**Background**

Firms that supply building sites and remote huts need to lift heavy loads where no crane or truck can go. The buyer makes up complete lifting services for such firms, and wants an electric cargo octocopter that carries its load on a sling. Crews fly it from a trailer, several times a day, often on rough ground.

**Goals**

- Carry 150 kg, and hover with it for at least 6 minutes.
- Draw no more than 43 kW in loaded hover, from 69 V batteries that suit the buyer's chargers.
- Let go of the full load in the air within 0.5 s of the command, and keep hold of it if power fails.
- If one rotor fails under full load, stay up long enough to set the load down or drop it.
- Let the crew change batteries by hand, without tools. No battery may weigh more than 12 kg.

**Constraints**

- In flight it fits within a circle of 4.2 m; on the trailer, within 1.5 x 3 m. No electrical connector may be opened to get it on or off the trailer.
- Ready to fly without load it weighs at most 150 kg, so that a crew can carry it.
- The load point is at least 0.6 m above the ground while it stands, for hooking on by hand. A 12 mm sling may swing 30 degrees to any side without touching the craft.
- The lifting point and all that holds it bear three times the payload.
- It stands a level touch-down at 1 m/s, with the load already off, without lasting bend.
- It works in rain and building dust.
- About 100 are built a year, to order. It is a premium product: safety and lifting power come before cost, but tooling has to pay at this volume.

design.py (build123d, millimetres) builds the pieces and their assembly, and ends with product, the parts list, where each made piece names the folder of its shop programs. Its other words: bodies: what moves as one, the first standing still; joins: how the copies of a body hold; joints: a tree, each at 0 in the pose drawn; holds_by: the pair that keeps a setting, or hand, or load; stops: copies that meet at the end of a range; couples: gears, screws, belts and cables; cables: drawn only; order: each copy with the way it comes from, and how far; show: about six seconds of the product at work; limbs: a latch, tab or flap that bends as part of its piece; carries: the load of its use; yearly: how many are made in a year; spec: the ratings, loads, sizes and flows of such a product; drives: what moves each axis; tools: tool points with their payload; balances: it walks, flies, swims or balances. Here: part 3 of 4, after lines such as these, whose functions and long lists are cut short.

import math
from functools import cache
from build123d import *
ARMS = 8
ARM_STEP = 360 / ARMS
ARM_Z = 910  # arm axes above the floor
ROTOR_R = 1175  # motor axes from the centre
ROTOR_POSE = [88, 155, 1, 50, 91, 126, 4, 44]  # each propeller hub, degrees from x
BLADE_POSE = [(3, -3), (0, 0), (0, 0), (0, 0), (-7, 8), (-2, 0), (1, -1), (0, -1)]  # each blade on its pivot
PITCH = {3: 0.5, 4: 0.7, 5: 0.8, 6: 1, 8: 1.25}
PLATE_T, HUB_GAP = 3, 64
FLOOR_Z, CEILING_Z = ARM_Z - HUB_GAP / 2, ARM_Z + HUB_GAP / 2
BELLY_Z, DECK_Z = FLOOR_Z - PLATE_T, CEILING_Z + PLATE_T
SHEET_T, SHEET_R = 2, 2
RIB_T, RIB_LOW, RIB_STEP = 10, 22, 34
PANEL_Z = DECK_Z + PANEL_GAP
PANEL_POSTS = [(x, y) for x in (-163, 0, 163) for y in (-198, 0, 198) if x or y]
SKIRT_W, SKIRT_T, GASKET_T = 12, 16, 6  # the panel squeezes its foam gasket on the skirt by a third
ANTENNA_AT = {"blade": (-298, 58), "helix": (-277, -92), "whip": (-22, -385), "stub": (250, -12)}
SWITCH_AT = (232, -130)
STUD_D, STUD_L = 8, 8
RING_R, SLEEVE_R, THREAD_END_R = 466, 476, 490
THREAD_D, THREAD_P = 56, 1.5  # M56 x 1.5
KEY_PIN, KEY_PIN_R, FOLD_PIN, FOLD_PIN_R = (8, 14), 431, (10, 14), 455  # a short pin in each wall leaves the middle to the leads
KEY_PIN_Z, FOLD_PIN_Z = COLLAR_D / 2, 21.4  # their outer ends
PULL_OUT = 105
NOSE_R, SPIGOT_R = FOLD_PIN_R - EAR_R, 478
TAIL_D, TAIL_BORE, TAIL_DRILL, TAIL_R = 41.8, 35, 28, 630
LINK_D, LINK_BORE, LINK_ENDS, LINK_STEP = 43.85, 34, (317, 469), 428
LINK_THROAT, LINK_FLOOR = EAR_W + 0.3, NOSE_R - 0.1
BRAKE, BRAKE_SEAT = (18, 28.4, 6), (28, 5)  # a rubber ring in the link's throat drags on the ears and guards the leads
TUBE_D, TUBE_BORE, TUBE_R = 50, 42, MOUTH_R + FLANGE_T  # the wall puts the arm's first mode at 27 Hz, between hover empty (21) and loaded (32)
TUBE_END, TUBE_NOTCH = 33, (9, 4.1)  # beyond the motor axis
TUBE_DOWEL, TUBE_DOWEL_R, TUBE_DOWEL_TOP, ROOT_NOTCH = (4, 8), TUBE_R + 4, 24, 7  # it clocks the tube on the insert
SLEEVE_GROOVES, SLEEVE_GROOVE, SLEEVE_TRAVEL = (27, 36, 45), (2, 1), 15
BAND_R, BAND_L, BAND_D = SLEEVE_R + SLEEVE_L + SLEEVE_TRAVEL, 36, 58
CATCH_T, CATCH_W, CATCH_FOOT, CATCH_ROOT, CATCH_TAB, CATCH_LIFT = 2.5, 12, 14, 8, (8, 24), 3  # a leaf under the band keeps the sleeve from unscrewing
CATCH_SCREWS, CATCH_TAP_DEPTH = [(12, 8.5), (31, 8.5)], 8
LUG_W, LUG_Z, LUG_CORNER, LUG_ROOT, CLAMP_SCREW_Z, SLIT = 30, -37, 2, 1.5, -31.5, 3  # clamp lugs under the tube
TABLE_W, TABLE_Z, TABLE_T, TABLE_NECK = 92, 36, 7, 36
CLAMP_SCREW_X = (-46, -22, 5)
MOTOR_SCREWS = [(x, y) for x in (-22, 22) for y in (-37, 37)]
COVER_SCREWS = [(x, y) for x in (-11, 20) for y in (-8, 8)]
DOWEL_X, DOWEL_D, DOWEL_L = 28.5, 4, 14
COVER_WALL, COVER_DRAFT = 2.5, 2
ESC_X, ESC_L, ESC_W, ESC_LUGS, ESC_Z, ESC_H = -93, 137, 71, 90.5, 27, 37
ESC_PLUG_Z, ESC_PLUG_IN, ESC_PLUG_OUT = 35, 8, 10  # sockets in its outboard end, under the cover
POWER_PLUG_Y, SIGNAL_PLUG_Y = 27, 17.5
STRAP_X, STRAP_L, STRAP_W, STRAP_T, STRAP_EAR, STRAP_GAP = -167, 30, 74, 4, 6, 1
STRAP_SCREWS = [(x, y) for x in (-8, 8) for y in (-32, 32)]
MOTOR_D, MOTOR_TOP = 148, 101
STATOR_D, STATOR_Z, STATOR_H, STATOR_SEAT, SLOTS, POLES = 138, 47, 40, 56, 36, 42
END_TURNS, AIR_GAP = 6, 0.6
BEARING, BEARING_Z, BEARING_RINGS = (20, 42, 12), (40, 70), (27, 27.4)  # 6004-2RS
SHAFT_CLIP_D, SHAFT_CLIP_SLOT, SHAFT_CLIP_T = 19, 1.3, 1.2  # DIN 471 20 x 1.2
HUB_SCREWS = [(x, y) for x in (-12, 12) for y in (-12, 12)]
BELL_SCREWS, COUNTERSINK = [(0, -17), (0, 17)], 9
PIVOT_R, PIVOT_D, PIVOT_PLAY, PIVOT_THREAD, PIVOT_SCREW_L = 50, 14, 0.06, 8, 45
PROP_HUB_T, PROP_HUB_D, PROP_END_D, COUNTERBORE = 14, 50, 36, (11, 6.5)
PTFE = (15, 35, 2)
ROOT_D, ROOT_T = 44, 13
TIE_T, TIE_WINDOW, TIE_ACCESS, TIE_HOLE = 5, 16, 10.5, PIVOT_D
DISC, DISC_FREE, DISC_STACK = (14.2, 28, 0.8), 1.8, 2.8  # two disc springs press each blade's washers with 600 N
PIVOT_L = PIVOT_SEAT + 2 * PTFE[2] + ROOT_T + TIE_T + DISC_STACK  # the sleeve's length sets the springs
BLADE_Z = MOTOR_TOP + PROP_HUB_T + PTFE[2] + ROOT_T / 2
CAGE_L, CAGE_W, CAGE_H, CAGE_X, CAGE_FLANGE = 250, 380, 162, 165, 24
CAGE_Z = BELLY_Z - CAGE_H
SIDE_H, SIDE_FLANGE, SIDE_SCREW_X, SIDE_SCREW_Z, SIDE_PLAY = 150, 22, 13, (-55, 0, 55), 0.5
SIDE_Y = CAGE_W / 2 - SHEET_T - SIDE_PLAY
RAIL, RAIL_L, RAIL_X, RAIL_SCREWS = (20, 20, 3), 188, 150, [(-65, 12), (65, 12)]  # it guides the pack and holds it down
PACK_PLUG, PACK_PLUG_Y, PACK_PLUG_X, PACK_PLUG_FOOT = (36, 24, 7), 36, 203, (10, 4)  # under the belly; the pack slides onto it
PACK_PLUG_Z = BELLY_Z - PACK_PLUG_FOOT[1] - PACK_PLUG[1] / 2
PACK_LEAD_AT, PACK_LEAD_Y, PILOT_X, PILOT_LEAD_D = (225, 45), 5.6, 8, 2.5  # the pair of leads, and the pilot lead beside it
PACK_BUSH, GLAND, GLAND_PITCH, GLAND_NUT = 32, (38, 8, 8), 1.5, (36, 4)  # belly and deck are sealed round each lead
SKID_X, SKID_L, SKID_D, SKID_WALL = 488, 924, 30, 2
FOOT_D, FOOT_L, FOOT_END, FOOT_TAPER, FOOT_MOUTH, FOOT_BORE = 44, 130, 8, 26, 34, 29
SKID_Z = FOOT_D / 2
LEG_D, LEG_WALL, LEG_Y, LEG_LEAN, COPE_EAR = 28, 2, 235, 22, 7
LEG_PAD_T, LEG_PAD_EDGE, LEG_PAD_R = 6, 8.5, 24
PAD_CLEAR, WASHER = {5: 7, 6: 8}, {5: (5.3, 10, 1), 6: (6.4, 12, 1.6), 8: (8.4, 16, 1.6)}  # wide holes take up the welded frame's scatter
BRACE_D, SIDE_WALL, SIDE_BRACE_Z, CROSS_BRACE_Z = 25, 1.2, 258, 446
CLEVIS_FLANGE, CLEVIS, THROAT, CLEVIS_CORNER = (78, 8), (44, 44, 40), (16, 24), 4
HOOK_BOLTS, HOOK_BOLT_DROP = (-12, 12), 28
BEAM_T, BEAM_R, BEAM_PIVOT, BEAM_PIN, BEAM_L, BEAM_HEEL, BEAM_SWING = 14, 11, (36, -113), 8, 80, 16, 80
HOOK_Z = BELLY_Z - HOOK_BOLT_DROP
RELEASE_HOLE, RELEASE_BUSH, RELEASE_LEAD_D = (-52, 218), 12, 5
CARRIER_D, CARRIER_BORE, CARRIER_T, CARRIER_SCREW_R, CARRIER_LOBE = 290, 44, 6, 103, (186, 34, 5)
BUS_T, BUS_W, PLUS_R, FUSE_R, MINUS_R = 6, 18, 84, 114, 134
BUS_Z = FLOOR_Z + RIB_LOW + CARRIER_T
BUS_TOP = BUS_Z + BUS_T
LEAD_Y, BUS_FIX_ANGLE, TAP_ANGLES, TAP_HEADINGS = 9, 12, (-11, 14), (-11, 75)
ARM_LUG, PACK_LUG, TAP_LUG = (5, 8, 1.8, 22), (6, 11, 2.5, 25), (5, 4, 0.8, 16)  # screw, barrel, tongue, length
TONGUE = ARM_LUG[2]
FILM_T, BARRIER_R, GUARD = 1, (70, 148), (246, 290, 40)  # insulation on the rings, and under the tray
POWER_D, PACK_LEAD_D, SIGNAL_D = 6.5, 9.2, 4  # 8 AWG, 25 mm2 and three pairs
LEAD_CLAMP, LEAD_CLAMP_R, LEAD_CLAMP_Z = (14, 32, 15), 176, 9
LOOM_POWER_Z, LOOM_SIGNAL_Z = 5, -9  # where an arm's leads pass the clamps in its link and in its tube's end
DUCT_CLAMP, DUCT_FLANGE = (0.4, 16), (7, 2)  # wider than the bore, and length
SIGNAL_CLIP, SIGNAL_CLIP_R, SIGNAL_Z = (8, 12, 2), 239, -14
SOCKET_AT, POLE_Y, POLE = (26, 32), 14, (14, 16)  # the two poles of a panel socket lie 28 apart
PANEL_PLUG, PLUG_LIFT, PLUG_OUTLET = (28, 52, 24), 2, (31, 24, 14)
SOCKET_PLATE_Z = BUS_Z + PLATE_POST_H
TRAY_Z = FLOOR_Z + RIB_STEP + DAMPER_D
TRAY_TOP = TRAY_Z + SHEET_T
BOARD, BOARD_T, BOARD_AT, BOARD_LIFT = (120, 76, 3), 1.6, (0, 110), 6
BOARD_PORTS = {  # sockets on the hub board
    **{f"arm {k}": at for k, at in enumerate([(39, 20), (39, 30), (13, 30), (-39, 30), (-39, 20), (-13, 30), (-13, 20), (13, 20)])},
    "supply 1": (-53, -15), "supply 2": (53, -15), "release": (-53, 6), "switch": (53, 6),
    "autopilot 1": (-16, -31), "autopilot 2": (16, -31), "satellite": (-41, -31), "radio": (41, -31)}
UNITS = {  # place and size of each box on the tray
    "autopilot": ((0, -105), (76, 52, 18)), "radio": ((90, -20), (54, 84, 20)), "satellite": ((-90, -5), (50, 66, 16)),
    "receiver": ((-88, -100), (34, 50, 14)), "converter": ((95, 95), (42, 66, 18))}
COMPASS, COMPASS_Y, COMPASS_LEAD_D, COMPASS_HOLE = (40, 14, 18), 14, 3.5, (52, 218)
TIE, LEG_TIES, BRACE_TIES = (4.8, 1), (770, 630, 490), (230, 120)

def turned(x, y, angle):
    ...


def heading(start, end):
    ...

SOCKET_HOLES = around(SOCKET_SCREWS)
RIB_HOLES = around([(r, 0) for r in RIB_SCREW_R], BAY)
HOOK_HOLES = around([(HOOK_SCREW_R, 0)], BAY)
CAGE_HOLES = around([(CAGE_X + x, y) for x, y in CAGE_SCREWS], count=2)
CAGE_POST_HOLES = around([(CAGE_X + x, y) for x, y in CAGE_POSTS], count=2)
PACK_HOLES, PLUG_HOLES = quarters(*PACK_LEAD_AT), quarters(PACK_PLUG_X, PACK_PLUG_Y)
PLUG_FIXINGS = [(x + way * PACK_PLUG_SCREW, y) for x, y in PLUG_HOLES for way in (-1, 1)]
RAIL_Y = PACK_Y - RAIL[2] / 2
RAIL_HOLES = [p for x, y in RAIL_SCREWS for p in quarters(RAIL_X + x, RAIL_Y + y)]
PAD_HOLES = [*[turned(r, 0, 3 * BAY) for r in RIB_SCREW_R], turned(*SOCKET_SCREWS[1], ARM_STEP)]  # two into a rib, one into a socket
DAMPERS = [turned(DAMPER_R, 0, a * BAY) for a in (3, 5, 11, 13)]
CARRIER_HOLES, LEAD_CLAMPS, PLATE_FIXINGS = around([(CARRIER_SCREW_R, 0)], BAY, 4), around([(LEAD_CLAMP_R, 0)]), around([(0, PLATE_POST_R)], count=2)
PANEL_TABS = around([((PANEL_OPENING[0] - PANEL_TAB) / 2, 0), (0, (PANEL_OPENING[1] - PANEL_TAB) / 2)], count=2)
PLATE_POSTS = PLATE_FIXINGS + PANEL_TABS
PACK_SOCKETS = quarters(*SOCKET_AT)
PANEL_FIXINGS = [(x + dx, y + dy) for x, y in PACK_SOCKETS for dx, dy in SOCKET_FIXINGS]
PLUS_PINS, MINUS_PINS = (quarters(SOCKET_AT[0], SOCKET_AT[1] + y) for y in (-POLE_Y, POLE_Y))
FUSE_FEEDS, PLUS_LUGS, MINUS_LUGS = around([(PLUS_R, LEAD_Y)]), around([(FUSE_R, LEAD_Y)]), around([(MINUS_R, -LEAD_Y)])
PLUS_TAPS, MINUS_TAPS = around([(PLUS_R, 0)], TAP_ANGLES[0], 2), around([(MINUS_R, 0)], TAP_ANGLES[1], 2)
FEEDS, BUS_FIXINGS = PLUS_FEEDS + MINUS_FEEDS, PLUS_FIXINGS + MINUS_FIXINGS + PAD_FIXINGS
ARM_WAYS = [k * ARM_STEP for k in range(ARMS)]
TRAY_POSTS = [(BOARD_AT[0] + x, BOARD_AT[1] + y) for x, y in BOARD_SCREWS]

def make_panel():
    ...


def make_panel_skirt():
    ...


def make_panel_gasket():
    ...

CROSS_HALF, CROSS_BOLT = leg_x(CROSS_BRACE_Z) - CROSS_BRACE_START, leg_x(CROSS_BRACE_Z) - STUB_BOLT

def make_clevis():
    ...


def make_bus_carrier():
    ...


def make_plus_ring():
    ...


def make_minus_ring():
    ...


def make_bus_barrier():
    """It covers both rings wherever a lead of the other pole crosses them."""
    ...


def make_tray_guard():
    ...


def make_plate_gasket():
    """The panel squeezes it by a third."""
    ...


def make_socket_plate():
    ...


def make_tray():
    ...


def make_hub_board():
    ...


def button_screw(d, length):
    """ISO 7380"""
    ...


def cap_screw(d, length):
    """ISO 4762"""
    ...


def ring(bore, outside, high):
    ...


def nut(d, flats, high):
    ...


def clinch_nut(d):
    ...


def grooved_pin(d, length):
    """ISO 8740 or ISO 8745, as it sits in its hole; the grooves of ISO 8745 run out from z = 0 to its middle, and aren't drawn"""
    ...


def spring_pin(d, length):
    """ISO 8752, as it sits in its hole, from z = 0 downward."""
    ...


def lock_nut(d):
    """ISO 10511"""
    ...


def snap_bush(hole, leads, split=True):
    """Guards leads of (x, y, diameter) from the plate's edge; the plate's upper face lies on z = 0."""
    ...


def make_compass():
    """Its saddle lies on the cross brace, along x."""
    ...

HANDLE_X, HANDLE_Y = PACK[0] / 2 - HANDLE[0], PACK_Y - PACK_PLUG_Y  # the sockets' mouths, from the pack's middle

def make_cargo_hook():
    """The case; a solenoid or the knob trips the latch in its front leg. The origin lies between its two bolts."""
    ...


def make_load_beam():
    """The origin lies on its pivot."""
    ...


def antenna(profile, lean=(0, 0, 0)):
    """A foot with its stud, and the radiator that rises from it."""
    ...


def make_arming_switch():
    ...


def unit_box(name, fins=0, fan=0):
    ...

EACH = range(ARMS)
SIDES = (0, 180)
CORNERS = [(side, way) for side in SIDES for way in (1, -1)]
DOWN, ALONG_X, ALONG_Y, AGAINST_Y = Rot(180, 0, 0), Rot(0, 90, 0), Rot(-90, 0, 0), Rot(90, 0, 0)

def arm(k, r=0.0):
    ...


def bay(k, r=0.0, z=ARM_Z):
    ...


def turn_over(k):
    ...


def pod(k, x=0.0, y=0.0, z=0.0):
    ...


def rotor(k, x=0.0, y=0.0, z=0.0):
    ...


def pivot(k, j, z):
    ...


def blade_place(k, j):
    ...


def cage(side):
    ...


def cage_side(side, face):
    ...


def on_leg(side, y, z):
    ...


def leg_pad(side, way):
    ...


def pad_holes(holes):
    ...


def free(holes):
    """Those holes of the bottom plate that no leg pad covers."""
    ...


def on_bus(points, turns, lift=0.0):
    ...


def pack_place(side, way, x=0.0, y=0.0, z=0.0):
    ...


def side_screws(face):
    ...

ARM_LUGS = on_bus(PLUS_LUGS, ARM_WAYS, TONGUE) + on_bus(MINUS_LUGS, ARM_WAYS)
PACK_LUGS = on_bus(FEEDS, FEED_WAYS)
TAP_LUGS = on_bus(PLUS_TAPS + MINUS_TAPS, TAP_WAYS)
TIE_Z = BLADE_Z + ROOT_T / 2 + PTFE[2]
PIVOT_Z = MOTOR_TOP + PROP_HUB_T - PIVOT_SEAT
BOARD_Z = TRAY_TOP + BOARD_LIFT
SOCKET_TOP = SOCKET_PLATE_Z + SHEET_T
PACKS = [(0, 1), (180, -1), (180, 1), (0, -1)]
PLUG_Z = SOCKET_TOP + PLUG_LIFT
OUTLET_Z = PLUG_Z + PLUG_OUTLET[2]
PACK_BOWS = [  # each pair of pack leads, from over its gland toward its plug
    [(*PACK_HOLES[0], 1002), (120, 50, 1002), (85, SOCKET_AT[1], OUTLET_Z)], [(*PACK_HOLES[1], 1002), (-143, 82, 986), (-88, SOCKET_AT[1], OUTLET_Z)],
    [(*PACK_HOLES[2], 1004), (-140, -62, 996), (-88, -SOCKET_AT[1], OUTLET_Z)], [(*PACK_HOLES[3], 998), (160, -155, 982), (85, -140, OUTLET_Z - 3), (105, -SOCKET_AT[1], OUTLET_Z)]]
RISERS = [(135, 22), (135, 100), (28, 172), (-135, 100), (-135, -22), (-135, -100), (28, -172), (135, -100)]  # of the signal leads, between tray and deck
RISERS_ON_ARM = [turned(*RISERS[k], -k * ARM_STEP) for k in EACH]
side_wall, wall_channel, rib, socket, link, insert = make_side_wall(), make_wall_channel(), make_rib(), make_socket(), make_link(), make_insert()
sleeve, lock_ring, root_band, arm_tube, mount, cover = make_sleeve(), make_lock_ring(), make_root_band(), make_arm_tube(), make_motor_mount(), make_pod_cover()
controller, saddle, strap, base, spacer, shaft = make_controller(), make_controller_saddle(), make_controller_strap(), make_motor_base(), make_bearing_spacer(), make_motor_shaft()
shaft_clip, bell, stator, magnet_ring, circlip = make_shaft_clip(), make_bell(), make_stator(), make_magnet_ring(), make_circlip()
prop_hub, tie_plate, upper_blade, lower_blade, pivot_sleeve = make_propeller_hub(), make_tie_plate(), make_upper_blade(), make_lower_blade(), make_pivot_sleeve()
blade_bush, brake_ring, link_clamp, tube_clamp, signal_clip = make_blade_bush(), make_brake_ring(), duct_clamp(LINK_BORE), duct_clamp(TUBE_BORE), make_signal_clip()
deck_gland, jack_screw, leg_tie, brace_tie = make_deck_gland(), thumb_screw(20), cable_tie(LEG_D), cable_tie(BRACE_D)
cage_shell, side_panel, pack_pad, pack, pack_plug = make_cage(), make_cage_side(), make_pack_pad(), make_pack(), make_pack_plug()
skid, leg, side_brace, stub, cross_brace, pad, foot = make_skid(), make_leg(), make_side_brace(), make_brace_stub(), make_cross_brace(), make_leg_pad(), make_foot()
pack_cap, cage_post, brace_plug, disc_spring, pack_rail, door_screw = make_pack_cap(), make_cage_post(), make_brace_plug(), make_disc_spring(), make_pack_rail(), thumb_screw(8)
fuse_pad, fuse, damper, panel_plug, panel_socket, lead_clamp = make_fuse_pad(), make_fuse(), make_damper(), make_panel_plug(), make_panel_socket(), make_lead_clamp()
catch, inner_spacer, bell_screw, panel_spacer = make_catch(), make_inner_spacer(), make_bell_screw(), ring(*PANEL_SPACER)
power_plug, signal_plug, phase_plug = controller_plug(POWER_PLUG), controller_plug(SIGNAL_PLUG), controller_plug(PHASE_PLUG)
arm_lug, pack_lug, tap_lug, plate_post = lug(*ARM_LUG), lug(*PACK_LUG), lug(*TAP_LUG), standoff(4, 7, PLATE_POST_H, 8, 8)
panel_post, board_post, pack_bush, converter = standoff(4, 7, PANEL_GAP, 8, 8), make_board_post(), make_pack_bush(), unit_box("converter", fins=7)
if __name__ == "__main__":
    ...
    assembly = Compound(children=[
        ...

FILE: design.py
        *[Pos(x, y, CEILING_Z) * DOWN * lock_nut(4) for x, y in PANEL_POSTS],  # Post nut
        Pos(0, 0, DECK_Z) * make_panel_skirt(),  # Panel skirt-1
        Pos(0, 0, PANEL_Z - GASKET_T) * make_panel_gasket(),  # Panel gasket-1
        Pos(0, 0, PANEL_Z) * make_panel(),  # Panel-1
        *[Pos(x, y, PANEL_Z + SHEET_T) * button_screw(4, 8) for x, y in PANEL_POSTS],  # Panel screw
        Pos(*ANTENNA_AT["blade"], DECK_Z) * antenna([(9, 0), (10, 30), (17, 70), (17, 92), (12, 98)], (-8, -26, 0)),  # Radio antenna-1
        Pos(*ANTENNA_AT["helix"], DECK_Z) * antenna([(24, 0), (24, 45), (18, 90), (15, 93)]),  # Satellite antenna-1
        Pos(*ANTENNA_AT["whip"], DECK_Z) * antenna([(9, 0), (9, 16), (6, 20), (5, 130), (3, 133)], (0, 3, 0)),  # Control antenna-1
        Pos(*ANTENNA_AT["stub"], DECK_Z) * antenna([(18, 0), (18, 30), (14, 68), (10, 72)]),  # Heading antenna-1
        Pos(*SWITCH_AT, DECK_Z) * make_arming_switch(),  # Arming switch-1
        *[Pos(x, y, CEILING_Z) * DOWN * nut(STUD_D, 13, 4) for x, y in (*ANTENNA_AT.values(), SWITCH_AT)],  # Deck nut

        *[arm(k, RING_R) * lock_ring for k in EACH],  # Lock ring
        *[arm(k, KEY_PIN_R) * Rot(side, 0, 0) * Pos(0, 0, -KEY_PIN_Z) * grooved_pin(*KEY_PIN) for k in EACH for side in SIDES],  # Key pin
        *[arm(k, FOLD_PIN_R) * link for k in EACH],  # Link
        *[arm(k, LINK_ENDS[0]) * Rot(0, 0, 180) * link_clamp for k in EACH],  # Link lead clamp
        *[arm(k, LINK_FLOOR - BRAKE_SEAT[1]) * brake_ring for k in EACH],  # Brake ring
        *[arm(k, FOLD_PIN_R) * Rot(side, 0, 0) * Pos(0, 0, -FOLD_PIN_Z) * grooved_pin(*FOLD_PIN) for k in EACH for side in SIDES],  # Fold pin
        *[arm(k, NOSE_R) * insert for k in EACH],  # Insert
        *[arm(k, TUBE_DOWEL_R) * Pos(0, 0, TUBE_DOWEL_TOP) * DOWN * grooved_pin(*TUBE_DOWEL) for k in EACH],  # Tube dowel
        *[arm(k, SLEEVE_R) * sleeve for k in EACH],  # Sleeve
        *[arm(k, TUBE_R) * turn_over(k) * arm_tube for k in EACH],  # Arm tube
        *[pod(k, TUBE_END) * tube_clamp for k in EACH],  # Tube lead clamp
        *[arm(k, BAND_R) * root_band for k in EACH],  # Root band
        *[arm(k, BAND_R + BAND_L / 2) * Pos(0, -LUG_W / 2, CLAMP_SCREW_Z) * AGAINST_Y * cap_screw(5, 30) for k in EACH],  # Band screw
        *[arm(k, BAND_R) * catch for k in EACH],  # Catch
        *[arm(k, BAND_R) * Pos(x, y, LUG_Z - CATCH_T) * DOWN * button_screw(3, 8) for k in EACH for x, y in CATCH_SCREWS],  # Catch screw

        *[pod(k) * mount for k in EACH],  # Motor mount
        *[pod(k, DOWEL_X, 0, TABLE_Z) * spring_pin(DOWEL_D, DOWEL_L) for k in EACH],  # Mount dowel
        *[pod(k, x, -LUG_W / 2, CLAMP_SCREW_Z) * AGAINST_Y * cap_screw(5, 30) for k in EACH for x in CLAMP_SCREW_X],  # Clamp screw
        *[pod(k) * cover for k in EACH],  # Pod cover
        *[pod(k, x, y, LUG_Z - COVER_WALL) * DOWN * button_screw(4, 8) for k in EACH for x, y in COVER_SCREWS],  # Cover screw
        *[pod(k, ESC_X, 0, ESC_Z) * controller for k in EACH],  # Controller
        *[pod(k, ESC_X, way * POWER_PLUG_Y, ESC_PLUG_Z) * power_plug for k in EACH for way in (1, -1)],  # Power plug
        *[pod(k, ESC_X, SIGNAL_PLUG_Y, ESC_PLUG_Z) * signal_plug for k in EACH],  # Signal plug
        *[pod(k, ESC_X, 0, ESC_PLUG_Z) * phase_plug for k in EACH],  # Phase plug
        *[pod(k, STRAP_X) * saddle for k in EACH],  # Controller saddle
        *[pod(k, STRAP_X) * strap for k in EACH],  # Controller strap
        *[pod(k, STRAP_X + x, y, -STRAP_GAP - STRAP_EAR) * DOWN * cap_screw(4, 40) for k in EACH for x, y in STRAP_SCREWS],  # Strap screw
        *[pod(k) * base for k in EACH],  # Motor base
        *[pod(k, x, y, TABLE_Z - TABLE_T) * DOWN * cap_screw(6, 16) for k in EACH for x, y in MOTOR_SCREWS],  # Motor screw
        *[pod(k) * stator for k in EACH],  # Stator
        *[pod(k, z=z) * ring(BEARING_RINGS[1], *BEARING[1:]) for k in EACH for z in BEARING_Z],  # Bearing outer ring

        *[pod(k, z=z) * ring(BEARING[0], BEARING_RINGS[0], BEARING[2]) for k in EACH for z in BEARING_Z],  # Bearing inner ring
        *[pod(k, z=BEARING_Z[0] + BEARING[2]) * spacer for k in EACH],  # Bearing spacer
        *[rotor(k, z=BEARING_Z[0] + BEARING[2]) * inner_spacer for k in EACH],  # Inner spacer
        *[pod(k, z=BEARING_Z[1] + BEARING[2]) * circlip for k in EACH],  # Circlip
        *[rotor(k) * shaft for k in EACH],  # Motor shaft
        *[rotor(k, z=BEARING_Z[0] - SHAFT_CLIP_T) * shaft_clip for k in EACH],  # Shaft clip
        *[rotor(k) * bell for k in EACH],  # Bell
        *[rotor(k, x, y, MOTOR_TOP) * bell_screw for k in EACH for x, y in BELL_SCREWS],  # Bell screw
        *[rotor(k) * magnet_ring for k in EACH],  # Magnet ring
        *[rotor(k, z=MOTOR_TOP) * prop_hub for k in EACH],  # Propeller hub
        *[rotor(k, x, y, MOTOR_TOP + PROP_HUB_T - COUNTERBORE[1]) * cap_screw(6, 20) for k in EACH for x, y in HUB_SCREWS],  # Hub screw
        *[pivot(k, j, z) * ring(*PTFE) for k in EACH for z in (MOTOR_TOP + PROP_HUB_T, BLADE_Z + ROOT_T / 2) for j in (0, 1)],  # Blade washer
        *[blade_place(k, j) * blade_bush for k in EACH for j in (0, 1)],  # Blade bush
        *[blade_place(k, j) * upper_blade for k in EACH[::2] for j in (0, 1)],  # Upper blade
        *[blade_place(k, j) * lower_blade for k in EACH[1::2] for j in (0, 1)],  # Lower blade
        *[rotor(k, z=TIE_Z) * tie_plate for k in EACH],  # Tie plate
        *[pivot(k, j, TIE_Z + TIE_T + DISC_STACK / 2) * Rot(flip, 0, 0) * disc_spring for k in EACH for flip in (180, 0) for j in (0, 1)],  # Disc spring
        *[pivot(k, j, PIVOT_Z) * pivot_sleeve for k in EACH for j in (0, 1)],  # Pivot sleeve
        *[pivot(k, j, PIVOT_Z + PIVOT_L) * ring(*WASHER[PIVOT_THREAD]) for k in EACH for j in (0, 1)],  # Pivot washer
        *[pivot(k, j, PIVOT_Z + PIVOT_L + WASHER[PIVOT_THREAD][2]) * cap_screw(PIVOT_THREAD, PIVOT_SCREW_L) for k in EACH for j in (0, 1)],  # Pivot screw

        *[cage(side) * cage_shell for side in SIDES],  # Cage
        *[Pos(x, y, BELLY_Z - SHEET_T) * DOWN * clinch_nut(5) for x, y in CAGE_HOLES],  # Cage nut
        *[Pos(x, y, FLOOR_Z) * button_screw(5, 8) for x, y in CAGE_HOLES],  # Cage screw
        *[Pos(x, y, CAGE_Z + SHEET_T) * cage_post for x, y in CAGE_POST_HOLES],  # Cage post
        *[Pos(x, y, z) * Rot(flip, 0, 0) * button_screw(4, 10) for z, flip in ((CAGE_Z, 180), (FLOOR_Z, 0)) for x, y in CAGE_POST_HOLES],  # Post screw
        *[cage_side(side, face) * side_panel for side in SIDES for face in SIDES],  # Cage side
        *[cage_side(side, face) * Pos(-SHEET_T, 0) * Rot(0, -90, 0) * Rot(0, 0, 90) * pack_pad for side in SIDES for face in SIDES],  # Pack pad
        *[cage_side(side, face) * Pos(-SIDE_SCREW_X, way * (SIDE_Y - SHEET_T), z) * Rot(90 * way, 0, 0) * clinch_nut(4) for side in SIDES for face in SIDES for way in (1, -1) for z in SIDE_SCREW_Z],  # Side nut
        *[place * button_screw(4, 8) for place in side_screws(180)],  # Side screw
        *[place * door_screw for place in side_screws(0)],  # Door screw
        *[Rot(0, 0, side) * Pos(RAIL_X, way * RAIL_Y, BELLY_Z) * Rot(0, 0, 90 + 90 * way) * DOWN * pack_rail for side, way in PACKS],  # Pack rail
        *[Pos(x, y, FLOOR_Z) * button_screw(4, 12) for x, y in RAIL_HOLES],  # Rail screw
        *[Pos(x, y, BELLY_Z - RAIL[2]) * DOWN * lock_nut(4) for x, y in RAIL_HOLES],  # Rail nut
        *[pack_place(side, way) * pack for side, way in PACKS],  # Pack
        *[pack_place(side, way, HANDLE_X, HANDLE_Y, PACK_PLUG_Z - CAGE_Z - SHEET_T) * pack_cap for side, way in PACKS],  # Pack cap
        *[Rot(0, 0, side) * Pos(PACK_PLUG_X, way * PACK_PLUG_Y, PACK_PLUG_Z) * pack_plug for side, way in PACKS],  # Pack plug
        *[Pos(x, y, FLOOR_Z) * button_screw(4, 10) for x, y in PLUG_FIXINGS],  # Plug screw
        *[Pos(x, y, FLOOR_Z) * Rot(0, 0, 180 * (x < 0)) * pack_bush for x, y in PLUG_HOLES],  # Pack bush
        *[Pos(*bow[0][:2], DECK_Z) * Rot(0, 0, heading(*bow[:2])) * deck_gland for bow in PACK_BOWS],  # Deck gland
        *[Pos(x, y, CEILING_Z) * DOWN * nut(PACK_BUSH, *GLAND_NUT) for x, y in PACK_HOLES],  # Gland nut

        *[on_leg(side, 0, SKID_Z) * Rot(0, 0, 90) * skid for side in SIDES],  # Skid
        *[on_leg(side, way * LEG_Y, SKID_Z) * Rot(0, -LEG_LEAN, 0) * Plane(origin=(0, 0, 0), x_dir=(0, 0, 1), z_dir=(0, 1, 0)).location * leg for side, way in CORNERS],  # Leg
        *[on_leg(side, 0, SIDE_BRACE_Z) * Rot(0, 180 - LEG_LEAN, 0) * Rot(0, 0, 90) * side_brace for side in SIDES],  # Side brace
        *[on_leg(side, way * LEG_Y, CROSS_BRACE_Z) * Rot(0, 0, 180) * stub for side, way in CORNERS],  # Brace stub
        *[leg_pad(side, way) * pad for side, way in CORNERS],  # Leg pad
        *[Pos(0, way * LEG_Y, CROSS_BRACE_Z) * cross_brace for way in (1, -1)],  # Cross brace
        *[Pos(x, way * LEG_Y, CROSS_BRACE_Z) * brace_plug for way in (1, -1) for x in (CROSS_BOLT, -CROSS_BOLT)],  # Brace plug
        *[Pos(x, y, CROSS_BRACE_Z + LEG_D / 2) * button_screw(5, 35) for x, y in pad_holes([(CROSS_BOLT, LEG_Y)])],  # Brace bolt
        *[Pos(x, y, CROSS_BRACE_Z - LEG_D / 2) * DOWN * lock_nut(5) for x, y in pad_holes([(CROSS_BOLT, LEG_Y)])],  # Brace nut
        *[on_leg(side, way * (SKID_L / 2 + FOOT_END - FOOT_L), SKID_Z) * Rot(-90 * way, 0, 0) * foot for side, way in CORNERS],  # Foot
        *[Pos(x, y, BELLY_Z - LEG_PAD_T) * DOWN * ring(*WASHER[5]) for x, y in pad_holes(PAD_HOLES[:2])],  # Pad rib washer
        *[Pos(x, y, BELLY_Z - LEG_PAD_T) * DOWN * ring(*WASHER[6]) for x, y in pad_holes(PAD_HOLES[2:])],  # Pad socket washer
        *[Pos(x, y, BELLY_Z - LEG_PAD_T - WASHER[5][2]) * DOWN * cap_screw(5, 20) for x, y in pad_holes(PAD_HOLES[:2])],  # Pad rib screw
        *[Pos(x, y, BELLY_Z - LEG_PAD_T - WASHER[6][2]) * DOWN * cap_screw(6, 20) for x, y in pad_holes(PAD_HOLES[2:])],  # Pad socket screw
        Pos(0, LEG_Y, CROSS_BRACE_Z) * make_compass(),  # Compass-1
        Pos(*COMPASS_HOLE, FLOOR_Z) * snap_bush(RELEASE_BUSH, [(0, 0, COMPASS_LEAD_D)]),  # Compass bush-1
        *[on_leg(0, LEG_Y, z) * Rot(0, -LEG_LEAN, 0) * leg_tie for z in LEG_TIES],  # Leg tie
        *[Pos(x, LEG_Y, CROSS_BRACE_Z) * ALONG_X * brace_tie for x in BRACE_TIES],  # Brace tie

        Pos(0, 0, BELLY_Z) * make_clevis(),  # Clevis-1
        *[Pos(x, y, BELLY_Z - CLEVIS_FLANGE[1]) * DOWN * cap_screw(5, 20) for x, y in HOOK_HOLES],  # Clevis screw
        Pos(0, 0, HOOK_Z) * make_cargo_hook(),  # Cargo hook-1
        Pos(0, BEAM_PIVOT[0], HOOK_Z + BEAM_PIVOT[1]) * make_load_beam(),  # Load beam-1
        *[Pos(x, CLEVIS[1] / 2, HOOK_Z) * ALONG_Y * cap_screw(8, 55) for x in HOOK_BOLTS],  # Hook bolt
        *[Pos(x, -CLEVIS[1] / 2, HOOK_Z) * AGAINST_Y * lock_nut(8) for x in HOOK_BOLTS],  # Hook nut
        Pos(*RELEASE_HOLE, FLOOR_Z) * snap_bush(RELEASE_BUSH, [(0, 0, RELEASE_LEAD_D)]),  # Release bush-1

        Pos(0, 0, BUS_Z - CARRIER_T) * make_bus_carrier(),  # Bus carrier-1
        *[Pos(x, y, BUS_Z) * button_screw(4, 16) for x, y in CARRIER_HOLES],  # Carrier screw
        Pos(0, 0, BUS_Z) * make_plus_ring(),  # Plus ring-1
        Pos(0, 0, BUS_Z) * make_minus_ring(),  # Minus ring-1
        *[place * fuse_pad for place in on_bus(PLUS_LUGS, ARM_WAYS, -BUS_T)],  # Fuse pad
        Pos(0, 0, BUS_TOP) * make_bus_barrier(),  # Bus barrier-1
        *[Pos(x, y, BUS_TOP + FILM_T) * button_screw(3, 12) for x, y in BUS_FIXINGS],  # Bus screw
        *[place * fuse for place in on_bus(FUSE_FEEDS, ARM_WAYS)],  # Fuse
        *[place * arm_lug for place in ARM_LUGS],  # Arm lug
        *[place * pack_lug for place in PACK_LUGS],  # Pack lug
        *[place * tap_lug for place in TAP_LUGS[:2]],  # Fused lug
        *[place * tap_lug for place in TAP_LUGS[2:]],  # Tap lug
        *[Pos(x, y, BUS_TOP + TAP_LUG[2]) * button_screw(5, 6) for x, y in PLUS_TAPS + MINUS_TAPS],  # Tap screw
        *[Pos(x, y, BUS_TOP + TONGUE) * button_screw(5, 8) for x, y in FUSE_FEEDS + MINUS_LUGS],  # Terminal screw
        *[Pos(x, y, BUS_TOP + 2 * TONGUE) * button_screw(5, 10) for x, y in PLUS_LUGS],  # Fuse screw
        *[Pos(x, y, BUS_TOP + PACK_LUG[2]) * button_screw(6, 10) for x, y in FEEDS],  # Feed screw
        *[place * lead_clamp for place in on_bus(LEAD_CLAMPS, ARM_WAYS, -BUS_T)],  # Lead clamp
        *[Pos(x, y, BUS_Z + LEAD_CLAMP[2]) * button_screw(4, 20) for x, y in LEAD_CLAMPS],  # Lead clamp screw
        *[arm(k, SIGNAL_CLIP_R) * Pos(0, RISERS_ON_ARM[k][1], -HUB_GAP / 2) * signal_clip for k in EACH],  # Signal clip
        *[Pos(x, y, BUS_Z) * plate_post for x, y in PLATE_POSTS],  # Plate post
        Pos(0, 0, SOCKET_PLATE_Z) * make_socket_plate(),  # Socket plate-1
        Pos(0, 0, SOCKET_TOP) * make_plate_gasket(),  # Plate gasket-1
        *[Pos(x, y, SOCKET_TOP) * button_screw(4, 8) for x, y in PLATE_FIXINGS],  # Plate screw
        *[Pos(x, y, SOCKET_TOP) * panel_spacer for x, y in PANEL_TABS],  # Panel spacer
        *[Pos(x, y, PANEL_Z + SHEET_T) * button_screw(4, 12) for x, y in PANEL_TABS],  # Tab screw
        *[Pos(x, y, SOCKET_TOP) * Rot(0, 0, 180 * (y < 0)) * panel_socket for x, y in PACK_SOCKETS],  # Panel socket
        *[Pos(x, y, SOCKET_PLATE_Z) * DOWN * button_screw(4, 10) for x, y in PANEL_FIXINGS],  # Panel socket screw
        *[Pos(x, y, PLUG_Z) * Rot(0, 0, 180 * (x < 0)) * panel_plug for x, y in PACK_SOCKETS],  # Panel plug
        *[Pos(x, y, PLUG_Z + PANEL_PLUG[2]) * jack_screw for x, y in PACK_SOCKETS],  # Jack screw

        *[Pos(x, y, FLOOR_Z + RIB_STEP) * damper for x, y in DAMPERS],  # Damper
        Pos(0, 0, TRAY_Z) * make_tray(),  # Tray-1
        Pos(0, 0, TRAY_Z - FILM_T) * make_tray_guard(),  # Tray guard-1
        *[Pos(x, y, TRAY_TOP) * button_screw(4, 6) for x, y in DAMPERS],  # Tray screw
        *[Pos(x, y, TRAY_Z) * board_post for x, y in TRAY_POSTS],  # Board post
        Pos(*BOARD_AT, BOARD_Z) * make_hub_board(),  # Hub board-1
        *[Pos(x, y, BOARD_Z + BOARD_T) * button_screw(3, 6) for x, y in TRAY_POSTS],  # Board screw
        Pos(*UNITS["autopilot"][0], TRAY_TOP) * unit_box("autopilot"),  # Flight controller-1
        Pos(*UNITS["radio"][0], TRAY_TOP) * unit_box("radio", fan=38),  # Data radio-1
        Pos(*UNITS["satellite"][0], TRAY_TOP) * unit_box("satellite"),  # Satellite receiver-1
        Pos(*UNITS["receiver"][0], TRAY_TOP) * unit_box("receiver"),  # Control receiver-1
        *[Pos(way * UNITS["converter"][0][0], UNITS["converter"][0][1], TRAY_TOP) * converter for way in (-1, 1)],  # Converter
    ])


# ================================================================ The product

UP, BELOW = [0, 0, 1], [0, 0, -1]
BLADE_FOLD = [(-135, 134), (-134, 136)]  # an upper and a lower blade swing until they meet the hub or the tie plate
ARM_FOLD = (-90, 90)  # the arm is swung by hand
ROAD_FOLD = (90, 45, 0, -45)  # for the road all arms lie along the skids, and are strapped together
UNSCREWED = SLEEVE_TRAVEL / THREAD_P * 360
# Hover with the full payload takes 349 N, 23 N m and 77 A a rotor, the overlap of the discs counted
RATED_TORQUE, PEAK_TORQUE, PEAK_RPM, PAYLOAD = 24.8, 35, 2480, 150
PEAK_THRUST, LOAD_FACTOR = 590, 3


def of(piece, k, each=1):
    """The copies of a piece on arm k."""
    return [f"{piece}-{k * each + i + 1}" for i in range(each)]


def every(piece, count):
    return of(piece, 0, count)


def blades_of(k):
    return of(("Upper blade", "Lower blade")[k % 2], k // 2, 2)


def whole_blades(k):
    """Each blade on arm k, and its bush."""
    return [list(pair) for pair in zip(blades_of(k), of("Blade bush", k, 2))]


def spot(place, x=0.0, y=0.0, z=0.0):
    return [round(v, 2) for v in (place * Pos(x, y, z)).position]


def way_of(place, x=0.0, y=0.0, z=0.0):
    return [round(v, 5) + 0.0 for v in (place * Pos(x, y, z)).position - place.position]


def put(copies, way, travel):
    return {"put": copies, "from": way, "travel": travel}


def made(name, material, finish, **more):
    return {name: {"folder": name.lower().replace(" ", "_"), "material": material, "finish": finish, **more}}


def bought(name, what, material, finish, grams, *threads, **more):
    return {name: {"bought": what, "material": material, "finish": finish, "grams": grams, **({"threads": list(threads)} if threads else {}), **more}}


def standard(what, *names, finish="blackened steel"):
    return {name: {"bought": what, "finish": finish} for name in names}


def screws(what, *names, finish="blackened steel"):
    """A screw that goes into a tapped hole carries a nylon patch, which locks it."""
    return standard(f"{what} with locking patch", *names, finish=finish)


def thread(male, d, start, end, pitch=None):
    return {"male": male, "d": d, "pitch": pitch or PITCH[d], "from": list(start), "to": list(end)}


def stowed(k):
    """Rotor and blades of arm k, laid back along the arm."""
    turn = (-1) ** k * (k * ARM_STEP + 90 - ROTOR_POSE[k]) % 360
    return {f"rotor {k + 1}": turn, f"blade {k + 1}a": 90 - BLADE_POSE[k][0], f"blade {k + 1}b": -90 - BLADE_POSE[k][1]}


def loosened(k):
    return {f"catch {k + 1}": CATCH_LIFT, f"sleeve {k + 1}.turn": UNSCREWED}


def drawn_out(k):
    return {**stowed(k), **loosened(k), f"pull {k + 1}": PULL_OUT}


def swung_aside(k):
    """Both neighbours of arm k, folded away from it."""
    return {name: at for way in (1, -1) for other in [(k + way) % ARMS] for name, at in {**drawn_out(other), f"fold {other + 1}": way * ARM_STEP}.items()}


def arm_bodies(k):
    single = ["Insert", "Tube dowel", "Arm tube", "Tube lead clamp", "Root band", "Band screw", "Catch", "Motor mount", "Mount dowel", "Pod cover", "Controller", "Controller saddle", "Controller strap",
              "Signal plug", "Phase plug", "Motor base", "Stator", "Bearing spacer", "Circlip"]
    several = {"Catch screw": 2, "Clamp screw": 3, "Cover screw": 4, "Strap screw": 4, "Power plug": 2, "Motor screw": 4, "Bearing outer ring": 2}
    turning = {"Motor shaft": 1, "Inner spacer": 1, "Shaft clip": 1, "Bell": 1, "Bell screw": 2, "Magnet ring": 1, "Propeller hub": 1, "Tie plate": 1,
               "Bearing inner ring": 2, "Hub screw": 4, "Blade washer": 4, "Disc spring": 4, "Pivot sleeve": 2, "Pivot washer": 2, "Pivot screw": 2}
    n = k + 1
    return {f"link {n}": of("Link", k) + of("Link lead clamp", k) + of("Brake ring", k) + of("Fold pin", k, 2),
            f"arm {n}": [f"{piece}-{n}" for piece in single] + [c for piece, each in several.items() for c in of(piece, k, each)],
            f"sleeve {n}": of("Sleeve", k), f"rotor {n}": [c for piece, each in turning.items() for c in of(piece, k, each)],
            f"blade {n}a": whole_blades(k)[0], f"blade {n}b": whole_blades(k)[1]}


def catch_limb(k):
    root = LUG_Z - CATCH_T / 2
    return {"name": f"catch {k + 1}", "of": f"Catch-{k + 1}", "box": [[-60, -20, LUG_Z - 5], [CATCH_ROOT - 0.1, 20, LUG_Z + 12]], "at": spot(arm(k, BAND_R), CATCH_ROOT, z=root),
            "axis": way_of(arm(k), 0, -1), "range": [0, CATCH_LIFT]}


def arm_joints(k):
    n, out = k + 1, way_of(arm(k), 1)
    return [
        {"name": f"pull {n}", "type": "slide", "on": "frame", "moves": f"link {n}", "at": spot(arm(k, KEY_PIN_R)), "axis": out, "range": [0, PULL_OUT], "after": loosened(k),
         "holds_by": [f"Sleeve-{n}", f"Insert-{n}"]},
        {"name": f"fold {n}", "type": "hinge", "on": f"link {n}", "moves": f"arm {n}", "at": spot(arm(k, FOLD_PIN_R)), "axis": UP, "range": list(ARM_FOLD),
         "after": {**drawn_out(k), **swung_aside(k)}, "holds_by": [f"Brake ring-{n}", f"Insert-{n}"]},
        # The sleeve is a union nut: it turns and slides on the arm, and its thread takes the socket
        {"name": f"sleeve {n}", "type": "turn-slide", "on": f"arm {n}", "moves": f"sleeve {n}", "at": spot(arm(k, SLEEVE_R)), "axis": out, "range": [0, SLEEVE_TRAVEL],
         "after": {f"catch {n}": CATCH_LIFT}, "holds_by": [f"Catch-{n}", f"Sleeve-{n}"]},
        {"name": f"rotor {n}", "type": "hinge", "on": f"arm {n}", "moves": f"rotor {n}", "at": spot(pod(k, z=STATOR_Z)), "axis": way_of(pod(k), z=1)},
        *[{"name": f"blade {n}{'ab'[j]}", "type": "hinge", "on": f"rotor {n}", "moves": f"blade {n}{'ab'[j]}", "at": spot(pivot(k, j, BLADE_Z)), "axis": UP,
           "range": [end - BLADE_POSE[k][j] for end in BLADE_FOLD[k % 2]], "holds_by": [of("Blade washer", k, 4)[j], blades_of(k)[j]]} for j in (0, 1)]]


def controller_plugs(k):
    return of("Phase plug", k) + of("Signal plug", k) + of("Power plug", k, 2)


def arm_joins(k):
    pairs = [("Lock ring", "Socket", "press"), ("Tube dowel", "Insert", "press"), ("Insert", "Arm tube", "glue"), ("Root band", "Arm tube", "clamp"), ("Motor mount", "Arm tube", "clamp"),
             ("Controller strap", "Arm tube", "clamp"), ("Mount dowel", "Motor mount", "press"), ("Stator", "Motor base", "glue"), ("Magnet ring", "Bell", "glue"),
             ("Brake ring", "Link", "press"), ("Link lead clamp", "Link", "press"), ("Tube lead clamp", "Arm tube", "press")]
    pressed = [(of("Bearing outer ring", k, 2), "Motor base"), (of("Bearing inner ring", k, 2), "Motor shaft"), (of("Fold pin", k, 2), "Link"),
               (of("Key pin", k, 2) + of("Socket pin", k, 2) + of("Socket pin", ARMS + k, 2), "Socket")]
    return [*[[f"{a}-{k + 1}", f"{b}-{k + 1}", how] for a, b, how in pairs], *[[c, f"{seat}-{k + 1}", "press"] for copies, seat in pressed for c in copies],
            *[[plug, f"Controller-{k + 1}", "snap"] for plug in controller_plugs(k)], *[[bush, root, "glue"] for root, bush in whole_blades(k)]]


def frame_welds(s):
    """TIG fillets of one side frame, preheated."""
    return [[a, b, "weld"] for leg, stub, pad in zip(of("Leg", s, 2), of("Brace stub", s, 2), of("Leg pad", s, 2))
            for a, b in ((leg, f"Skid-{s + 1}"), (f"Side brace-{s + 1}", leg), (stub, leg), (pad, leg))]


def propeller_order(k):
    """The hub lies in a fixture, and its two sleeves take the stack; the screws draw their washers down on the sleeves.
    The propeller is then balanced on a mandrel in its pilot bore, with film on the lighter blade, to 60 g mm: 2 N once a turn in loaded hover."""
    n, onto = k + 1, way_of(pod(k), z=1)
    washers, discs = of("Blade washer", k, 4), of("Disc spring", k, 4)
    blades = [{"group": f"blade {n}{'ab'[j]}", "steps": [{"put": [root]}, put([bush], UP, 20)]} for j, (root, bush) in enumerate(whole_blades(k))]
    return {"group": f"propeller {n}", "steps": [
        {"put": of("Propeller hub", k)}, put(of("Pivot sleeve", k, 2), onto, 15), put(washers[:2], onto, 35),
        *[step for group in blades for step in (group, put([f"@{group['group']}"], onto, 40))], put(washers[2:], onto, 25), put(of("Tie plate", k), onto, 25),
        put(discs[:2], onto, 15), put(discs[2:], onto, 15), put(of("Pivot washer", k, 2), onto, 15), put(of("Pivot screw", k, 2), onto, 55)]}


def root_order(k):
    """The arm's leads are drawn through link and tube and clamped in the link; they go into the open hub ahead of it."""
    n, out, inward = k + 1, way_of(arm(k), 1), way_of(arm(k), -1)
    return [
        put(of("Lock ring", k), out, 80),
        {"group": f"hinge {n}", "steps": [
            {"put": of("Link", k)}, put(of("Brake ring", k), out, 40), put(of("Insert", k), out, 40), *[put([pin], side, 20) for pin, side in zip(of("Fold pin", k, 2), (BELOW, UP))],
            put(of("Tube dowel", k), UP, 12), put(of("Arm tube", k), out, 100), put(of("Link lead clamp", k), inward, 20)]},
        put([f"@hinge {n}"], out, 230), *[put([pin], side, 20) for pin, side in zip(of("Key pin", k, 2), (BELOW, UP))]]


def arm_order(k):
    n, out, up, down = k + 1, way_of(arm(k), 1), way_of(pod(k), z=1), way_of(pod(k), z=-1)
    rings = list(zip(of("Bearing outer ring", k, 2), of("Bearing inner ring", k, 2)))
    slide_on = ROTOR_R + TUBE_END - SLEEVE_R + 10
    return [
        put(of("Sleeve", k), out, slide_on), put(of("Root band", k), out, slide_on), put(of("Band screw", k), way_of(arm(k), 0, -1), 40),
        put(of("Catch", k), BELOW, 15), put(of("Catch screw", k, 2), BELOW, 15),
        {"group": f"mount {n}", "steps": [{"put": of("Motor mount", k)}, put(of("Mount dowel", k), up, 20)]},
        put([f"@mount {n}"], out, 100), put(of("Clamp screw", k, 3), way_of(pod(k), 0, -1), 40), put(of("Tube lead clamp", k), out, 25),
        # The built bell is balanced with putty in its groove, to 25 g mm (G6.3); the lower inner ring is backed through the base while it is pressed home
        {"group": f"motor {n}", "steps": [
            {"put": of("Motor base", k)}, put(list(rings[0]), up, 60), put(of("Bearing spacer", k), up, 50), put(of("Inner spacer", k), up, 50), put(list(rings[1]), up, 30),
            put(of("Circlip", k), up, 15), put(of("Stator", k), up, 55),
            {"group": f"bell {n}", "steps": [{"put": of("Bell", k)}, put(of("Motor shaft", k), down, 15), put(of("Bell screw", k, 2), up, 20), put(of("Magnet ring", k), down, 15)]},
            put([f"@bell {n}"], up, 65), put(of("Shaft clip", k), down, 15)]},
        put([f"@motor {n}"], up, 20), put(of("Motor screw", k, 4), down, 30),
        put(of("Controller saddle", k), up, 30), put(of("Controller", k), up, 45),
        *[{"put": [plug], "path": [way_of(pod(k), ESC_PLUG_IN + 1), way_of(pod(k), 0, way * 100)]} for plug, way in zip(controller_plugs(k), (1, 1, 1, -1))],
        put(of("Controller strap", k), down, 30), put(of("Strap screw", k, 4), down, 50), put(of("Pod cover", k), down, 110), put(of("Cover screw", k, 4), down, 25),
        propeller_order(k), put([f"@propeller {n}"], up, 15), put(of("Hub screw", k, 4), up, 50)]


def side_order(s):
    place, legs, stubs = on_leg(SIDES[s], 0, SKID_Z), of("Leg", s, 2), of("Brace stub", s, 2)
    along = way_of(place * Rot(0, -LEG_LEAN, 0), z=1)
    return {"group": f"side frame {s + 1}", "steps": [
        {"put": of("Side brace", s)}, put(legs[:1], way_of(place, 0, 1), 30), put(legs[1:], way_of(place, 0, -1), 30), put(of("Skid", s), [-v for v in along], 30),
        put(stubs, way_of(place, -1), 30), put(of("Leg pad", s, 2), UP, 20), put(of("Foot", s, 2)[:1], way_of(place, 0, 1), FOOT_L), put(of("Foot", s, 2)[1:], way_of(place, 0, -1), FOOT_L)]}


def brace_order(i):
    plugs = of("Brace plug", i, 2)
    return [{"group": f"cross brace {i + 1}", "steps": [{"put": of("Cross brace", i)}, put(plugs[:1], [1, 0, 0], 50), put(plugs[1:], [-1, 0, 0], 50)]}, put([f"@cross brace {i + 1}"], [-1, 0, 0], 50)]


def cage_side_order(i):
    """One side of a cage, with its nuts and pad, then its screws."""
    row = len(SIDE_SCREW_Z)
    place, nuts, screws = cage_side(SIDES[i // 2], SIDES[i % 2]), of("Side nut", i, 2 * row), of(("Door screw", "Side screw")[i % 2], i // 2, 2 * row)
    return [{"group": f"cage side {i + 1}", "steps": [{"put": of("Cage side", i)}, put(nuts[:row], way_of(place, 0, -1), 10), put(nuts[row:], way_of(place, 0, 1), 10),
                                                       put(of("Pack pad", i), way_of(place, -1), 30)]},
            put([f"@cage side {i + 1}"], way_of(place, 1), 30), put(screws[:row], way_of(place, 0, 1), 15), put(screws[row:], way_of(place, 0, -1), 15)]


DECK_FITTINGS = ["Radio antenna-1", "Satellite antenna-1", "Control antenna-1", "Heading antenna-1", "Arming switch-1"]
TRAY_UNITS = ["Flight controller-1", "Data radio-1", "Satellite receiver-1", "Control receiver-1", *every("Converter", 2)]
LEAD_TIES = every("Leg tie", len(LEG_TIES)) + every("Brace tie", len(BRACE_TIES))
ORDER = [
    {"put": ["Bottom plate-1"]}, put(every("Pack bush", 4) + ["Release bush-1", "Compass bush-1"] + every("Signal clip", 8), UP, 15),
    put(every("Rib", 8) + every("Socket", 8) + every("Wall channel", 8), UP, 20), put(every("Socket pin", 16), BELOW, 15),
    put(every("Lower socket screw", len(free(SOCKET_HOLES))) + every("Lower rib screw", len(free(RIB_HOLES)) + 8) + every("Lower channel screw", 16), BELOW, 25),
    put(["Clevis-1"], BELOW, 20), put(every("Clevis screw", 8), BELOW, 60),
    put(["Cargo hook-1", "Load beam-1"], BELOW, 30), put(every("Hook bolt", 2), [0, 1, 0], 60), put(every("Hook nut", 2), [0, -1, 0], 15),
    put(every("Pack rail", 4) + every("Pack plug", 4), BELOW, 20), put(every("Rail screw", 8) + every("Plug screw", 8), UP, 20), put(every("Rail nut", 8), BELOW, 15),
    *[step for s in (0, 1) for step in (
        {"group": f"cage {s + 1}", "steps": [{"put": of("Cage", s)}, put(of("Cage nut", s, 6), BELOW, 10), put(of("Cage post", s, 2), UP, 20), put(of("Post screw", s, 2), BELOW, 15),
                                             *cage_side_order(2 * s + 1)]}, put([f"@cage {s + 1}"], BELOW, 30))],
    put(every("Cage screw", 12) + of("Post screw", 1, 4), UP, 20),
    {"group": "gear", "steps": [side_order(0), {"put": ["@side frame 1"]}, *[step for i in (0, 1) for step in brace_order(i)], side_order(1), put(["@side frame 2"], [-1, 0, 0], 50),
                                put(every("Brace bolt", 4), UP, 45), put(every("Brace nut", 4), BELOW, 15)]},
    put(["@gear"], BELOW, 200), put(every("Pad rib washer", 8) + every("Pad socket washer", 4), BELOW, 10), put(every("Pad rib screw", 8) + every("Pad socket screw", 4), BELOW, 30),
    put(["Compass-1"], [0, 1, 0], 20), {"put": LEAD_TIES, "in_place": "tied"},
    put(["Bus carrier-1"], UP, 50), put(every("Carrier screw", 4), UP, 25), put(["Plus ring-1", "Minus ring-1", *every("Fuse pad", 8)], UP, 40),
    put(["Bus barrier-1"], UP, 40), put(every("Bus screw", 24), UP, 40), put(every("Plate post", len(PLATE_POSTS)), UP, 15),
    {"group": "sockets", "steps": [{"put": ["Socket plate-1"]}, put(every("Panel socket", 4) + ["Plate gasket-1"], UP, 20), put(every("Panel socket screw", 8), BELOW, 20)]},
    put(["@sockets"], UP, 30), put(every("Plate screw", 2), UP, 15),
    *[step for k in EACH for step in root_order(k)],
    put(every("Fuse", 8), UP, 40), put(every("Arm lug", 16) + every("Pack lug", 8) + every("Fused lug", 2) + every("Tap lug", 2), UP, 20),
    put(every("Terminal screw", 16) + every("Fuse screw", 8) + every("Feed screw", 8) + every("Tap screw", 4), UP, 40),
    put(every("Lead clamp", 8), UP, 40), put(every("Lead clamp screw", 8), UP, 40), put(every("Damper", 4), UP, 45),
    {"group": "avionics", "steps": [{"put": ["Tray-1"]}, put(every("Board post", 4), BELOW, 15), put(["Tray guard-1"], BELOW, 10), put(TRAY_UNITS, UP, 15), put(["Hub board-1"], UP, 20),
                                    put(every("Board screw", 4), UP, 20)]},
    put(["@avionics"], UP, 55), put(every("Tray screw", 4), UP, 25),
    *[step for k in EACH for step in (put(of("Side wall", k), way_of(bay(k), 1), 100), put(of("Wall screw", k, 8), way_of(bay(k), 1), 15))],
    {"group": "deck", "steps": [{"put": ["Top plate-1"]}, put(every("Deck gland", 4) + DECK_FITTINGS + every("Panel post", 8) + ["Panel skirt-1"], UP, 15),
                                put(every("Deck nut", 5) + every("Gland nut", 4) + every("Post nut", 8), BELOW, 15)]},
    put(["@deck"], UP, 30), put(of("Socket pin", 1, 16), UP, 15), put(every("Upper socket screw", 32) + every("Upper rib screw", 16) + every("Upper channel screw", 16), UP, 25),
    {"group": "panel", "steps": [{"put": ["Panel-1"]}, put(["Panel gasket-1"], BELOW, 20)]},

    put(every("Panel spacer", 4), UP, 20), put(["@panel"], UP, 30), put(every("Tab screw", 4) + every("Panel screw", 8), UP, 20),
    *[step for k in EACH for step in arm_order(k)],
    *[step for s, copies in enumerate(((1, 4), (2, 3))) for step in (
        *[{"group": f"pack {i}", "steps": [{"put": [f"Pack-{i}"]}, put([f"Pack cap-{i}"], way_of(cage(SIDES[s]), -1), 15)]} for i in copies],
        *[{"put": [f"@pack {i}"], "path": [way_of(cage(SIDES[s]), CAGE_L), [0, 0, -120], way_of(cage(SIDES[s]), 100)]} for i in copies], *cage_side_order(2 * s))],
    put(every("Panel plug", 4), UP, 20), put(every("Jack screw", 4), UP, 25)]  # the plugs are fitted to their leads after these have passed the glands


def run(body, place, corners, radius):
    """Points of a cable along straights with bends of this radius between them."""
    points = [Vector(spot(place, *c)) for c in corners]
    ways = [(b - a).normalized() for a, b in zip(points, points[1:])]
    through = [(points[0], ways[0])]
    for corner, a, b in zip(points[1:], ways, ways[1:]):
        reach = radius * math.tan(math.radians(a.get_angle(b)) / 2)
        through += [(corner - a * reach, a), (corner + b * reach, b)]
    through.append((points[-1], ways[-1]))
    apart = [through[0]] + [q for p, q in zip(through, through[1:]) if (q[0] - p[0]).length > 1]
    return [[body, [round(v, 2) for v in p], [round(v, 3) for v in w]] for p, w in apart]


def cable(d, colour, *runs):
    return {"d": d, "finish": f"{colour} rubber", "through": [point for part in runs for point in part]}


HERE = Location()
BOARD_TOP = BOARD_Z + BOARD_T
BIGHT_R, BIGHT_Y = (250, 292), 88  # each lead lies in a bight in the hub, of 120 slack; the clamp in the link draws it out and pushes it back
HINGE_ENDS = (2 * FOLD_PIN_R - SPIGOT_R, SPIGOT_R)  # between these the leads are free, and fold with a radius of 23
HINGE_POWER, HINGE_SIGNAL = (-1.5, 3.5), (3, 0)  # there the power leads lie one above the other
LANES = (PANEL_Z - 11, PANEL_Z - 6)  # two levels for the signal leads, under the panel
DETOURS = [[], [], [], [], [(-75, 55)], [(-62, -30), (-58, 62)], [(62, -70), (58, 62)], [(68, 20)]]  # round the pack sockets
PLUG_END = ESC_X + ESC_PLUG_OUT


def port(name):
    return BOARD_AT[0] + BOARD_PORTS[name][0], BOARD_AT[1] + BOARD_PORTS[name][1]


def lug_end(place, sizes, ahead=0.0):
    return spot(place, sizes[3] + ahead, 0, sizes[1] / 2 + 0.2)


def through_link(k, held, free):
    """From the clamp in the link's rear end to the hinge."""
    rear = LINK_ENDS[0]
    return run(f"link {k + 1}", arm(k), [(rear - DUCT_FLANGE[1], *held), (rear + 25, *held), (LINK_STEP - 15, *free), (HINGE_ENDS[0], *free)], 30)


def power_lead(k, pole):
    """8 AWG, from its fuse or the minus ring through three clamps and the arm, out of the tube's end and back to its plug."""
    y, side, radius = pole * LEAD_Y, pole * (-1) ** k, 3 * POWER_D + 0.1
    start, _, z = lug_end(ARM_LUGS[0 if pole > 0 else ARMS], ARM_LUG)
    z, held, free = z - ARM_Z, BUS_Z + LEAD_CLAMP_Z - ARM_Z, (HINGE_POWER[0], pole * HINGE_POWER[1])
    hub = [(start, y, z), (max(start + 2, BARRIER_R[1] + 2), y, z), (LEAD_CLAMP_R - 9, y, held), (BIGHT_R[0], y, held), (BIGHT_R[0], pole * BIGHT_Y, held), (BIGHT_R[1], pole * BIGHT_Y, held),
           (BIGHT_R[1], y, LOOM_POWER_Z), (BIGHT_R[1] + radius + 0.5, y, LOOM_POWER_Z)]
    root = [(HINGE_ENDS[1], *free), (TAIL_R, *free), (TAIL_R + 120, y, 0), (ROTOR_R - 200, y, 0), (ROTOR_R - 100, y, LOOM_POWER_Z * (-1) ** k), (ROTOR_R - 50, y, LOOM_POWER_Z * (-1) ** k)]
    end = [(0, side * LEAD_Y, LOOM_POWER_Z), (56, side * LEAD_Y, LOOM_POWER_Z), (56, side * 49, LOOM_POWER_Z), (-45, side * 47, 8), (PLUG_END + 11, side * POWER_PLUG_Y, ESC_PLUG_Z),
           (PLUG_END, side * POWER_PLUG_Y, ESC_PLUG_Z)]
    return cable(POWER_D, "red" if pole > 0 else "black", run("frame", arm(k), hub, radius), through_link(k, (y, LOOM_POWER_Z), free),
                 run(f"arm {k + 1}", arm(k), root, radius), run(f"arm {k + 1}", pod(k), end, radius))


def signal_lead(k):
    """Three pairs, from the hub board through its clip and the arm's two clamps to the controller: pulse, CAN out and CAN back."""
    lane, riser, (r, y), held = LANES[k % 2], RISERS[k], RISERS_ON_ARM[k], LOOM_SIGNAL_Z
    level, aside = TRAY_Z - 5, -math.copysign(BIGHT_Y - 10, y)
    bight = [(BIGHT_R[0] + 8, y, SIGNAL_Z), (BIGHT_R[0] + 8, aside, SIGNAL_Z), (BIGHT_R[1], aside, SIGNAL_Z), (BIGHT_R[1], 0, held), (BIGHT_R[1] + 13, 0, held)]
    hub = [(*port(f"arm {k}"), BOARD_TOP), (*port(f"arm {k}"), lane), *[(*p, lane) for p in DETOURS[k][::-1]], (*riser, lane), (*riser, level),
           *[spot(arm(k), *p) for p in ((r + 26, y, level - ARM_Z), (r + 58, y, SIGNAL_Z), *bight)]]
    flipped = held * (-1) ** k
    root = [(HINGE_ENDS[1], *HINGE_SIGNAL), (TAIL_R, *HINGE_SIGNAL), (TAIL_R + 120, 0, held), (800, 0, held), (900, 0, flipped), (ROTOR_R - 100, 0, flipped)]
    end = [(0, 0, held), (50, 0, held), (50, 37, held), (-66, 37, -8), (PLUG_END + 11, SIGNAL_PLUG_Y + 4, ESC_PLUG_Z), (PLUG_END, SIGNAL_PLUG_Y, ESC_PLUG_Z)]
    return cable(SIGNAL_D, "black", run("frame", HERE, hub, 12.5), through_link(k, (0, held), HINGE_SIGNAL), run(f"arm {k + 1}", arm(k), root, 13), run(f"arm {k + 1}", pod(k), end, 12.5))


def phase_lead(k, phase):
    """From the three-pole plug to a coil; the controller slides along the tube onto the plug before its strap is tightened."""
    coil = turned(-60, 0, -phase * 360 / SLOTS)
    return cable(5.5, "black", run(f"arm {k + 1}", pod(k), [(PLUG_END, 8 * phase, ESC_PLUG_Z), (PLUG_END + 14, 8 * phase, ESC_PLUG_Z), (*coil, STATOR_Z - END_TURNS)], 17))


def beside(corners, gap):
    """The same corners, moved sideways by this much."""
    flats = [Vector(b[0] - a[0], b[1] - a[1]) for a, b in zip(corners, corners[1:])]
    lefts = [Vector(-way.Y, way.X).normalized() for way in flats]
    return [tuple(Vector(p) + (a + b) * (gap / (1 + a.dot(b)))) for p, a, b in zip(corners, lefts[:1] + lefts, lefts + lefts[-1:])]


def pack_lead(j, pole):
    """25 mm2, from the plug under the belly up through the hub, and over the panel to the other plug."""
    (x, y), (px, py), (bx, by) = PACK_HOLES[j], PACK_SOCKETS[j], PLUG_HOLES[j]
    sx, gap = math.copysign(1, x), pole * PACK_LEAD_Y
    over = beside([*PACK_BOWS[j], (px + sx * PLUG_OUTLET[0], py, OUTLET_Z)], gap)
    dx, dy = over[0][0] - x, over[0][1] - y
    rise = [(bx, by - sx * gap, PACK_PLUG_Z + PACK_PLUG[1] / 2), (bx, by - sx * gap, FLOOR_Z + 12), (x + dx, y + dy, CEILING_Z - 14)]
    return cable(PACK_LEAD_D, "black", run("frame", HERE, rise + over, 3.1 * PACK_LEAD_D))


def pack_tail(j, pole):
    """From a panel socket to its ring."""
    pin, end = (PLUS_PINS if pole > 0 else MINUS_PINS)[j], lug_end(PACK_LUGS[j if pole > 0 else 4 + j], PACK_LUG)
    return cable(PACK_LEAD_D, "red" if pole > 0 else "black", run("frame", HERE, [(*pin, SOCKET_TOP - POLE[1]), (*pin, end[2]), end], 28))


def unit_top(name, dx=0.0, dy=0.0, way=1):
    (x, y), size = UNITS[name]
    return way * (x + dx), y + dy, TRAY_TOP + size[2]
